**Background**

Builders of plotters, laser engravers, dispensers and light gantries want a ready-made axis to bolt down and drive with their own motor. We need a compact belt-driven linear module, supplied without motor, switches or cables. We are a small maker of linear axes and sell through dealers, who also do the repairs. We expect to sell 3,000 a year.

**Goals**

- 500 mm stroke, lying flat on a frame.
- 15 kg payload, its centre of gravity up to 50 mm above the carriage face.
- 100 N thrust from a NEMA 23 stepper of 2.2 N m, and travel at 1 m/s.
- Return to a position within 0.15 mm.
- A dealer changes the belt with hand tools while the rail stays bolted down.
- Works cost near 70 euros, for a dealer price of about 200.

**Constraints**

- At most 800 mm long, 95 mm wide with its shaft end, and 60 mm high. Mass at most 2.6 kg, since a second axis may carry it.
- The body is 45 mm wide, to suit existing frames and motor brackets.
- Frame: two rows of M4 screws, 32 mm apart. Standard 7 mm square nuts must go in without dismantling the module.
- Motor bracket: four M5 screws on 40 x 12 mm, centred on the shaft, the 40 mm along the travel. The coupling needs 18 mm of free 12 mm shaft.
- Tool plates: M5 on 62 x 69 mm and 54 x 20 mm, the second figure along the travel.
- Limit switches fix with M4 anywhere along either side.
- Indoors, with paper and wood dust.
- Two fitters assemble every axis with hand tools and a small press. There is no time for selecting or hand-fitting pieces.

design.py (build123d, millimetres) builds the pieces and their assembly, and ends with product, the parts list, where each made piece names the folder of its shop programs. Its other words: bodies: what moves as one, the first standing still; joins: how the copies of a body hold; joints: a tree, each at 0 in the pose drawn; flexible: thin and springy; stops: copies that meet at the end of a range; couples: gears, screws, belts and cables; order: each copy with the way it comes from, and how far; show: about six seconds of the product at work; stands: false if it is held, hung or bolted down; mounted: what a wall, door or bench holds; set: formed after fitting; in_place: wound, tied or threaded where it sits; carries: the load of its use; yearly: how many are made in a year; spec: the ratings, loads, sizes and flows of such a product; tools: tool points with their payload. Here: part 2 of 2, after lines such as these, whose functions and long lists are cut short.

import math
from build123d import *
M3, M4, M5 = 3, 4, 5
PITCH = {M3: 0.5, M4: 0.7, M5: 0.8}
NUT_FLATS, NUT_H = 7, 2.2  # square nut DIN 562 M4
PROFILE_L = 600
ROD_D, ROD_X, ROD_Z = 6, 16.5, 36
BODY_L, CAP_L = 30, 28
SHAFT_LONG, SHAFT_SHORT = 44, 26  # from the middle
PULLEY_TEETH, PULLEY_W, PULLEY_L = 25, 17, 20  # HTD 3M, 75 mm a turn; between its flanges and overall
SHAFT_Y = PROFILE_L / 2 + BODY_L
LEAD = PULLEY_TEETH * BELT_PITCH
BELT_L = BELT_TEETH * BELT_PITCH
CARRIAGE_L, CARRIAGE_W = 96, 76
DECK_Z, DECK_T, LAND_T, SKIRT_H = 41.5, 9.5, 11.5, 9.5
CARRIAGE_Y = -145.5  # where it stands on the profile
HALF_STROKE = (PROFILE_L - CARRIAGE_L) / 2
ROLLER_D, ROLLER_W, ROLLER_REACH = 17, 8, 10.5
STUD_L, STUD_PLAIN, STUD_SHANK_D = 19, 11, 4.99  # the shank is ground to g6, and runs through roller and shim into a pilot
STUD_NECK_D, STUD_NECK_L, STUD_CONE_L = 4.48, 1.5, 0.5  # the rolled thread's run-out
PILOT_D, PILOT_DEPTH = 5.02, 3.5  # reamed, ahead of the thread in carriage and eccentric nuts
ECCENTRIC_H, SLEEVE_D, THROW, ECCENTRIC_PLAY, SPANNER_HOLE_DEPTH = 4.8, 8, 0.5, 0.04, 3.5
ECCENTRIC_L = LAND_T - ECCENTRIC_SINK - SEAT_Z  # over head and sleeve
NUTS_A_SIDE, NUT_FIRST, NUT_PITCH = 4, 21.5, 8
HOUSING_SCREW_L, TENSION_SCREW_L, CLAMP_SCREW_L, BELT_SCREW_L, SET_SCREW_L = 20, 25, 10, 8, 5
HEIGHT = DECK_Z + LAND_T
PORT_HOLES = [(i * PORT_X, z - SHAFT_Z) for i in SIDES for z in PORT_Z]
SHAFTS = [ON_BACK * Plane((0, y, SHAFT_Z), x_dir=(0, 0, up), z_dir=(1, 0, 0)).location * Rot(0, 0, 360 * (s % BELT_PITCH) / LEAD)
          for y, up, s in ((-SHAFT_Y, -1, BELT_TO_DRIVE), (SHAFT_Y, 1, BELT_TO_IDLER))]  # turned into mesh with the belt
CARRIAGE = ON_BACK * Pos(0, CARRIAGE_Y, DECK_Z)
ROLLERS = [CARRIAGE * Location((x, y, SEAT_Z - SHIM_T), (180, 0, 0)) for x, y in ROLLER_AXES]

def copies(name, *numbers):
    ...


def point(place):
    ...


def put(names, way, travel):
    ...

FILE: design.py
def shaft_set(n, name, keyed):
    """On the bench, each piece is pressed home against the collar or against the piece before it."""
    a, b = 2 * n - 1, 2 * n
    key_way = list((SHAFTS[n - 1] * Pos(1, 0, 0)).position - SHAFTS[n - 1].position)
    return {"group": name, "steps": [
        {"put": [f"{name}-1"]},
        *([put(["Key-1"], key_way, 10)] if keyed else []),
        put([f"Pulley-{n}"], RIGHT, 45),
        put([f"Pulley spacer-{n}"], RIGHT, 25),
        put([f"Bearing inner ring-{b}", f"Bearing outer ring-{b}"], RIGHT, 20),
        put([f"Bearing inner ring-{a}", f"Bearing outer ring-{a}"], LEFT, 40)]}


def closing(n, name, way):
    """The shaft set is laid in the belt's bight and in the body's seats, and is shut in at once."""
    return [put(copies("Cap dowel", 2 * n - 1, 2 * n), way, 15),
            put([f"@{name}"], way, 30),
            put([f"Housing cap-{n}"], way, 25),
            put(copies("Cap screw", *range(4 * n - 3, 4 * n + 1)), way, 40)]


def belt_end(n, way):
    """Built on the belt's slack end, lifted clear of the rail; anchor and belt end then slide into the carriage together."""
    pair = (2 * n - 1, 2 * n)
    return [{"group": f"anchor {n}", "steps": [
                {"put": [f"Belt anchor-{n}"]},
                put([f"Guide pin-{n}"], way, 40),
                put([f"Belt clamp-{n}"], way, 45),
                put(copies("Belt screw", *pair), UP, 15),  # 0.4 N m: they squeeze the belt, and the clamp screws then hold the clamp as it lies
                put(copies("Clamp screw", *pair), way, 20)]},
            put([f"@anchor {n}"], way, 50)]


def turning_with(n, name):
    return [f"{name}-1", f"Pulley-{n}", f"Pulley spacer-{n}", *copies("Bearing inner ring", 2 * n - 1, 2 * n)]


RIGHT, LEFT, FAR, NEAR, UP, DOWN = [1, 0, 0], [-1, 0, 0], [0, 1, 0], [0, -1, 0], [0, 0, 1], [0, 0, -1]
FOUR = (1, 2, 3, 4)
SHAFT_COPIES = [(1, "Drive shaft-1"), (2, "Idler shaft-1")]
TRAVEL = [-HALF_STROKE - CARRIAGE_Y, HALF_STROKE - CARRIAGE_Y]
TRACK_ROLLER = "track roller SG15 2RS, 5 x 17 x 8, double-row ball bearing, groove for a 6 mm rod, 850 N static"
PAYLOAD_KG, THRUST, STROKE, MOTOR_NM = 15, 100, 500, 2.2  # the ratings with a NEMA 23 stepper, which the user fits

product = {
    "name": "Belt-driven linear module 45, 500 mm stroke",
    "yearly": 3000,
    "pieces": {
        "Profile": {"folder": "profile", "material": "aluminium 6063-T6", "finish": "aluminium", "set": True},
        "Guide rod": {"folder": "guide_rod", "material": "hardened shaft steel", "finish": "chrome"},
        "Housing body": {"folder": "housing_body", "material": "aluminium A380", "finish": "black paint"},
        "Housing cap": {"folder": "housing_cap", "material": "aluminium A380", "finish": "black paint"},
        "Drive shaft": {"folder": "drive_shaft", "material": "stainless steel 303", "finish": "stainless steel"},
        "Idler shaft": {"folder": "idler_shaft", "material": "stainless steel 303", "finish": "stainless steel"},
        "Pulley spacer": {"folder": "pulley_spacer", "material": "aluminium 6061-T6", "finish": "aluminium"},
        "Carriage": {"folder": "carriage", "material": "aluminium 6063-T6", "finish": "black anodised"},
        "Eccentric nut": {"folder": "eccentric_nut", "material": "free-cutting steel 11SMnPb30", "finish": "blackened steel",
                          "threads": [{"male": False, "d": M5, "pitch": PITCH[M5], "from": [0, -THROW, PILOT_DEPTH], "to": [0, -THROW, ECCENTRIC_L]}]},
        "Roller screw": {"folder": "roller_screw", "material": "bolt steel 23MnB4", "finish": "blackened steel",
                         "threads": [{"male": True, "d": M5, "pitch": PITCH[M5], "from": [0, 0, -STUD_PLAIN - STUD_NECK_L], "to": [0, 0, -STUD_L]}]},
        "Wiper": {"folder": "wiper", "material": "felt", "finish": "#e9e3cc felt"},
        "Belt anchor": {"folder": "belt_anchor", "material": "aluminium A380", "finish": "black paint"},
        "Belt clamp": {"folder": "belt_clamp", "material": "aluminium 6063-T6", "finish": "black anodised"},
        "Belt": {"bought": f"timing belt round-tooth 3 mm, 15 wide, open, {BELT_L} long, polyurethane with steel cords, ends punched", "material": "TPU", "finish": "black rubber", "grams": 45, "flexible": True},
        "Pulley": {"bought": f"timing pulley HTD 3M, {PULLEY_TEETH} teeth, for a 15 mm belt, two flanges, no hub, bore 12 H7 with keyway, anodised aluminium",
                   "material": "aluminium 6061-T6", "finish": "aluminium", "grams": 15},
        "Bearing inner ring": {"bought": "BEARING 6901"},
        "Bearing outer ring": {"bought": "BEARING 6901", "material": "bearing steel 100Cr6", "finish": "#151515 plastic", "grams": 7},
        "Roller inner ring": {"bought": TRACK_ROLLER, "material": "bearing steel 100Cr6", "finish": "steel", "grams": 2},
        "Roller outer ring": {"bought": TRACK_ROLLER, "material": "bearing steel 100Cr6", "finish": "steel", "grams": 7},
        "Roller seal": {"bought": TRACK_ROLLER, "material": "rubber NBR", "finish": "#c8281e rubber", "grams": 0.1},
        "Roller shim": {"bought": "shim ring 5 x 10 x 1, steel, DIN 988", "material": "steel strip, cold rolled", "finish": "steel", "grams": 0.46},
        "Thrust washer": {"bought": "shim ring 8 x 14 x 1, steel, DIN 988", "material": "steel strip, cold rolled", "finish": "steel", "grams": 0.81},
        "Key": {"bought": "parallel key DIN6885 A 4 x 4 x 16, steel C45", "material": "steel C45", "finish": "bright steel", "grams": 1.9},
        "Guide pin": {"bought": "hardened dowel pin 5 m6 x 30, steel, ISO 8734", "material": "hardened steel, 60 HRC", "finish": "ground steel", "grams": 4.62},
        "Cap dowel": {"bought": "hardened dowel pin 2.5 m6 x 10, steel, ISO 8734", "material": "hardened steel, 60 HRC", "finish": "ground steel", "grams": 0.39},
        "Body screw": {"bought": f"ISO4762 M4x{HOUSING_SCREW_L}", "finish": "stainless steel"},
        "Cap screw": {"bought": f"ISO4762 M4x{HOUSING_SCREW_L}", "finish": "stainless steel"},
        "Tension screw": {"bought": f"ISO4762 M4x{TENSION_SCREW_L}", "finish": "stainless steel"},
        "Clamp screw": {"bought": f"ISO4762 M3x{CLAMP_SCREW_L}", "finish": "stainless steel"},
        "Belt screw": {"bought": f"ISO10642 M3x{BELT_SCREW_L}", "finish": "stainless steel"},
        "Set screw": {"bought": f"ISO4026 M3x{SET_SCREW_L}", "finish": "stainless steel"},
        "Slot nut": {"bought": "square nut M4, 7 x 7 x 2.2, stainless steel, DIN 562", "material": "stainless steel 304", "finish": "stainless steel", "grams": 0.65,
                     "threads": [{"male": False, "d": M4, "pitch": PITCH[M4], "from": [0, 0, 0], "to": [0, 0, NUT_H]}]},
    },
    "bodies": {
        "rail": ["Profile-1"],
        "carriage": ["Carriage-1", *[copy for name in ("Eccentric nut", "Thrust washer", "Belt anchor", "Guide pin", "Belt clamp") for copy in copies(name, 1, 2)],
                     *[copy for name in ("Set screw", "Roller shim", "Roller inner ring", "Roller screw", "Wiper", "Tension screw", "Clamp screw", "Belt screw") for copy in copies(name, *FOUR)]],
        "drive shaft": [*turning_with(1, "Drive shaft"), "Key-1"],
        "idler shaft": turning_with(2, "Idler shaft"),
        **{f"roller {n}": [f"Roller outer ring-{n}", *copies("Roller seal", 2 * n - 1, 2 * n)] for n in FOUR},
    },
    "joins": [
        *[[copy, "Profile-1", "crimp"] for copy in copies("Guide rod", 1, 2)],
        *[[copy, "Carriage-1", "press"] for copy in copies("Wiper", *FOUR)],
        *[[copy, "Profile-1", "rests"] for copy in copies("Slot nut", *range(1, 2 * NUTS_A_SIDE + 1))],  # captive, but free to slide along their slots
        *[[f"Guide pin-{n}", f"Belt anchor-{n}", "glue"] for n in (1, 2)],  # retaining compound: a press fit would crack the casting's thin webs
        *[[copy, name, "press"] for n, name in SHAFT_COPIES for copy in copies("Bearing inner ring", 2 * n - 1, 2 * n)],
        *[[f"Pulley-{n}", name, "press"] for n, name in SHAFT_COPIES],  # on the drive shaft the key carries the torque
        *[[copy, "Profile-1", "glue"] for copy in copies("Body screw", *range(1, 2 * len(PORT_HOLES) + 1))],
        *[[f"Tension screw-{n}", "Carriage-1", "glue"] for n in FOUR],
        *[[f"Belt screw-{n}", f"Belt clamp-{(n + 1) // 2}", "glue"] for n in FOUR],
        *[[f"Roller screw-{n}", name, "glue"] for n, name in zip(FOUR, ("Carriage-1", "Carriage-1", "Eccentric nut-1", "Eccentric nut-2"))],
        *[[f"Set screw-{n}", f"Eccentric nut-{(n + 1) // 2}", "glue"] for n in FOUR],
    ],
    "joints": [
        {"name": "travel", "type": "slide", "on": "rail", "moves": "carriage", "at": point(CARRIAGE * Pos(0, 0, ROD_Z - DECK_Z)), "axis": FAR, "range": TRAVEL},
        {"name": "drive", "type": "hinge", "on": "rail", "moves": "drive shaft", "at": point(SHAFTS[0]), "axis": RIGHT, "range": [360 * mm / LEAD for mm in TRAVEL]},
        {"name": "idler", "type": "hinge", "on": "rail", "moves": "idler shaft", "at": point(SHAFTS[1]), "axis": RIGHT},
        *[{"name": f"roller {n}", "type": "hinge", "on": "carriage", "moves": f"roller {n}", "at": point(ROLLERS[n - 1] * Pos(0, 0, ROLLER_W / 2)), "axis": UP} for n in FOUR],
    ],
    "stops": [{"joint": "travel", "at": at, "between": ["Carriage-1", body]} for at, body in zip(TRAVEL, copies("Housing body", 1, 2))],
    # A bare axis: the user couples the motor to the drive shaft, and fits driver, cables and limit switches.
    "couples": [
        {"follows": "travel", "drive": "drive", "ratio": LEAD / 360, "between": ["Belt anchor-1", "Pulley-1"], "belt": "Belt-1"},
        {"follows": "idler", "drive": "drive", "between": ["Pulley-2", "Pulley-1"], "belt": "Belt-1"},
        *[{"follows": f"roller {n}", "drive": "travel", "between": [f"Roller outer ring-{n}", f"Guide rod-{1 if n < 3 else 2}"], "friction": True} for n in FOUR],
    ],
    "order": [
        {"put": ["Profile-1"]},
        put(copies("Guide rod", 1, 2), NEAR, PROFILE_L + 10),  # done by the rail's supplier, who also rolls the lips shut
        {"group": "carriage", "steps": [
            {"put": ["Carriage-1"]},
            put(copies("Thrust washer", 1, 2), DOWN, 15),
            put(copies("Eccentric nut", 1, 2), DOWN, 15),
            put(copies("Roller shim", *FOUR), UP, 15),
            *[put([f"Roller inner ring-{n}", f"Roller outer ring-{n}", *copies("Roller seal", 2 * n - 1, 2 * n)], UP, 15) for n in FOUR],
            put(copies("Roller screw", *FOUR), UP, 25),  # tightened for good: the eccentric nuts still turn in the deck
            put(copies("Wiper", *FOUR), UP, 15)]},
        put(["@carriage"], NEAR, CARRIAGE_L + 10 - TRAVEL[0]),
        put(copies("Set screw", *FOUR), DOWN, 15),  # run down lightly, and tightened once the eccentric nuts have taken up the play
        {"put": ["Belt-1"], "in_place": "threaded"},  # through the profile while its ends are open; the bodies go on over the belt's ends
        put(["Housing body-1"], NEAR, 20),
        put(copies("Body screw", *FOUR), NEAR, 50),
        put(copies("Slot nut", *range(1, 2 * NUTS_A_SIDE + 1)), FAR, 60),  # the two bodies shut them in
        put(["Housing body-2"], FAR, 20),
        put(copies("Body screw", 5, 6, 7, 8), FAR, 50),
        shaft_set(1, "Drive shaft", keyed=True),
        *closing(1, "Drive shaft", NEAR),
        shaft_set(2, "Idler shaft", keyed=False),
        *closing(2, "Idler shaft", FAR),
        *belt_end(1, NEAR),
        *belt_end(2, FAR),
        put(copies("Tension screw", 1, 2), NEAR, 35),  # they draw the anchors in until the belt is taut
        put(copies("Tension screw", 3, 4), FAR, 35),
    ],
    "show": [{"move": {"drive": 1896}, "seconds": 2.2}, {"move": {"drive": -504}, "seconds": 2.6}, {"move": {"drive": 0}, "seconds": 1.2}],
    "tools": [{"on": "Carriage-1", "at": point(CARRIAGE * Pos(0, 0, LAND_T)), "payload_kg": PAYLOAD_KG}],
    "carries": [{"on": ["Carriage-1"], "newtons": 10 * PAYLOAD_KG}],
    "stands": False,
    "mounted": ["Profile-1"],
    "spec": {
        "size": [CARRIAGE_W / 2 + SHAFT_LONG, 2 * (SHAFT_Y + CAP_L), HEIGHT],
        "grams": 2300,
        "work": [{"drive": "drive", "by": "motor", "out": "travel", "travel": STROKE, "newtons": THRUST, "rated": 1000 * MOTOR_NM}],
        "loads": [{"joint": "drive", "newton_metres": MOTOR_NM}, {"on": "Carriage-1", "newtons": THRUST, "way": FAR}],
    },
}
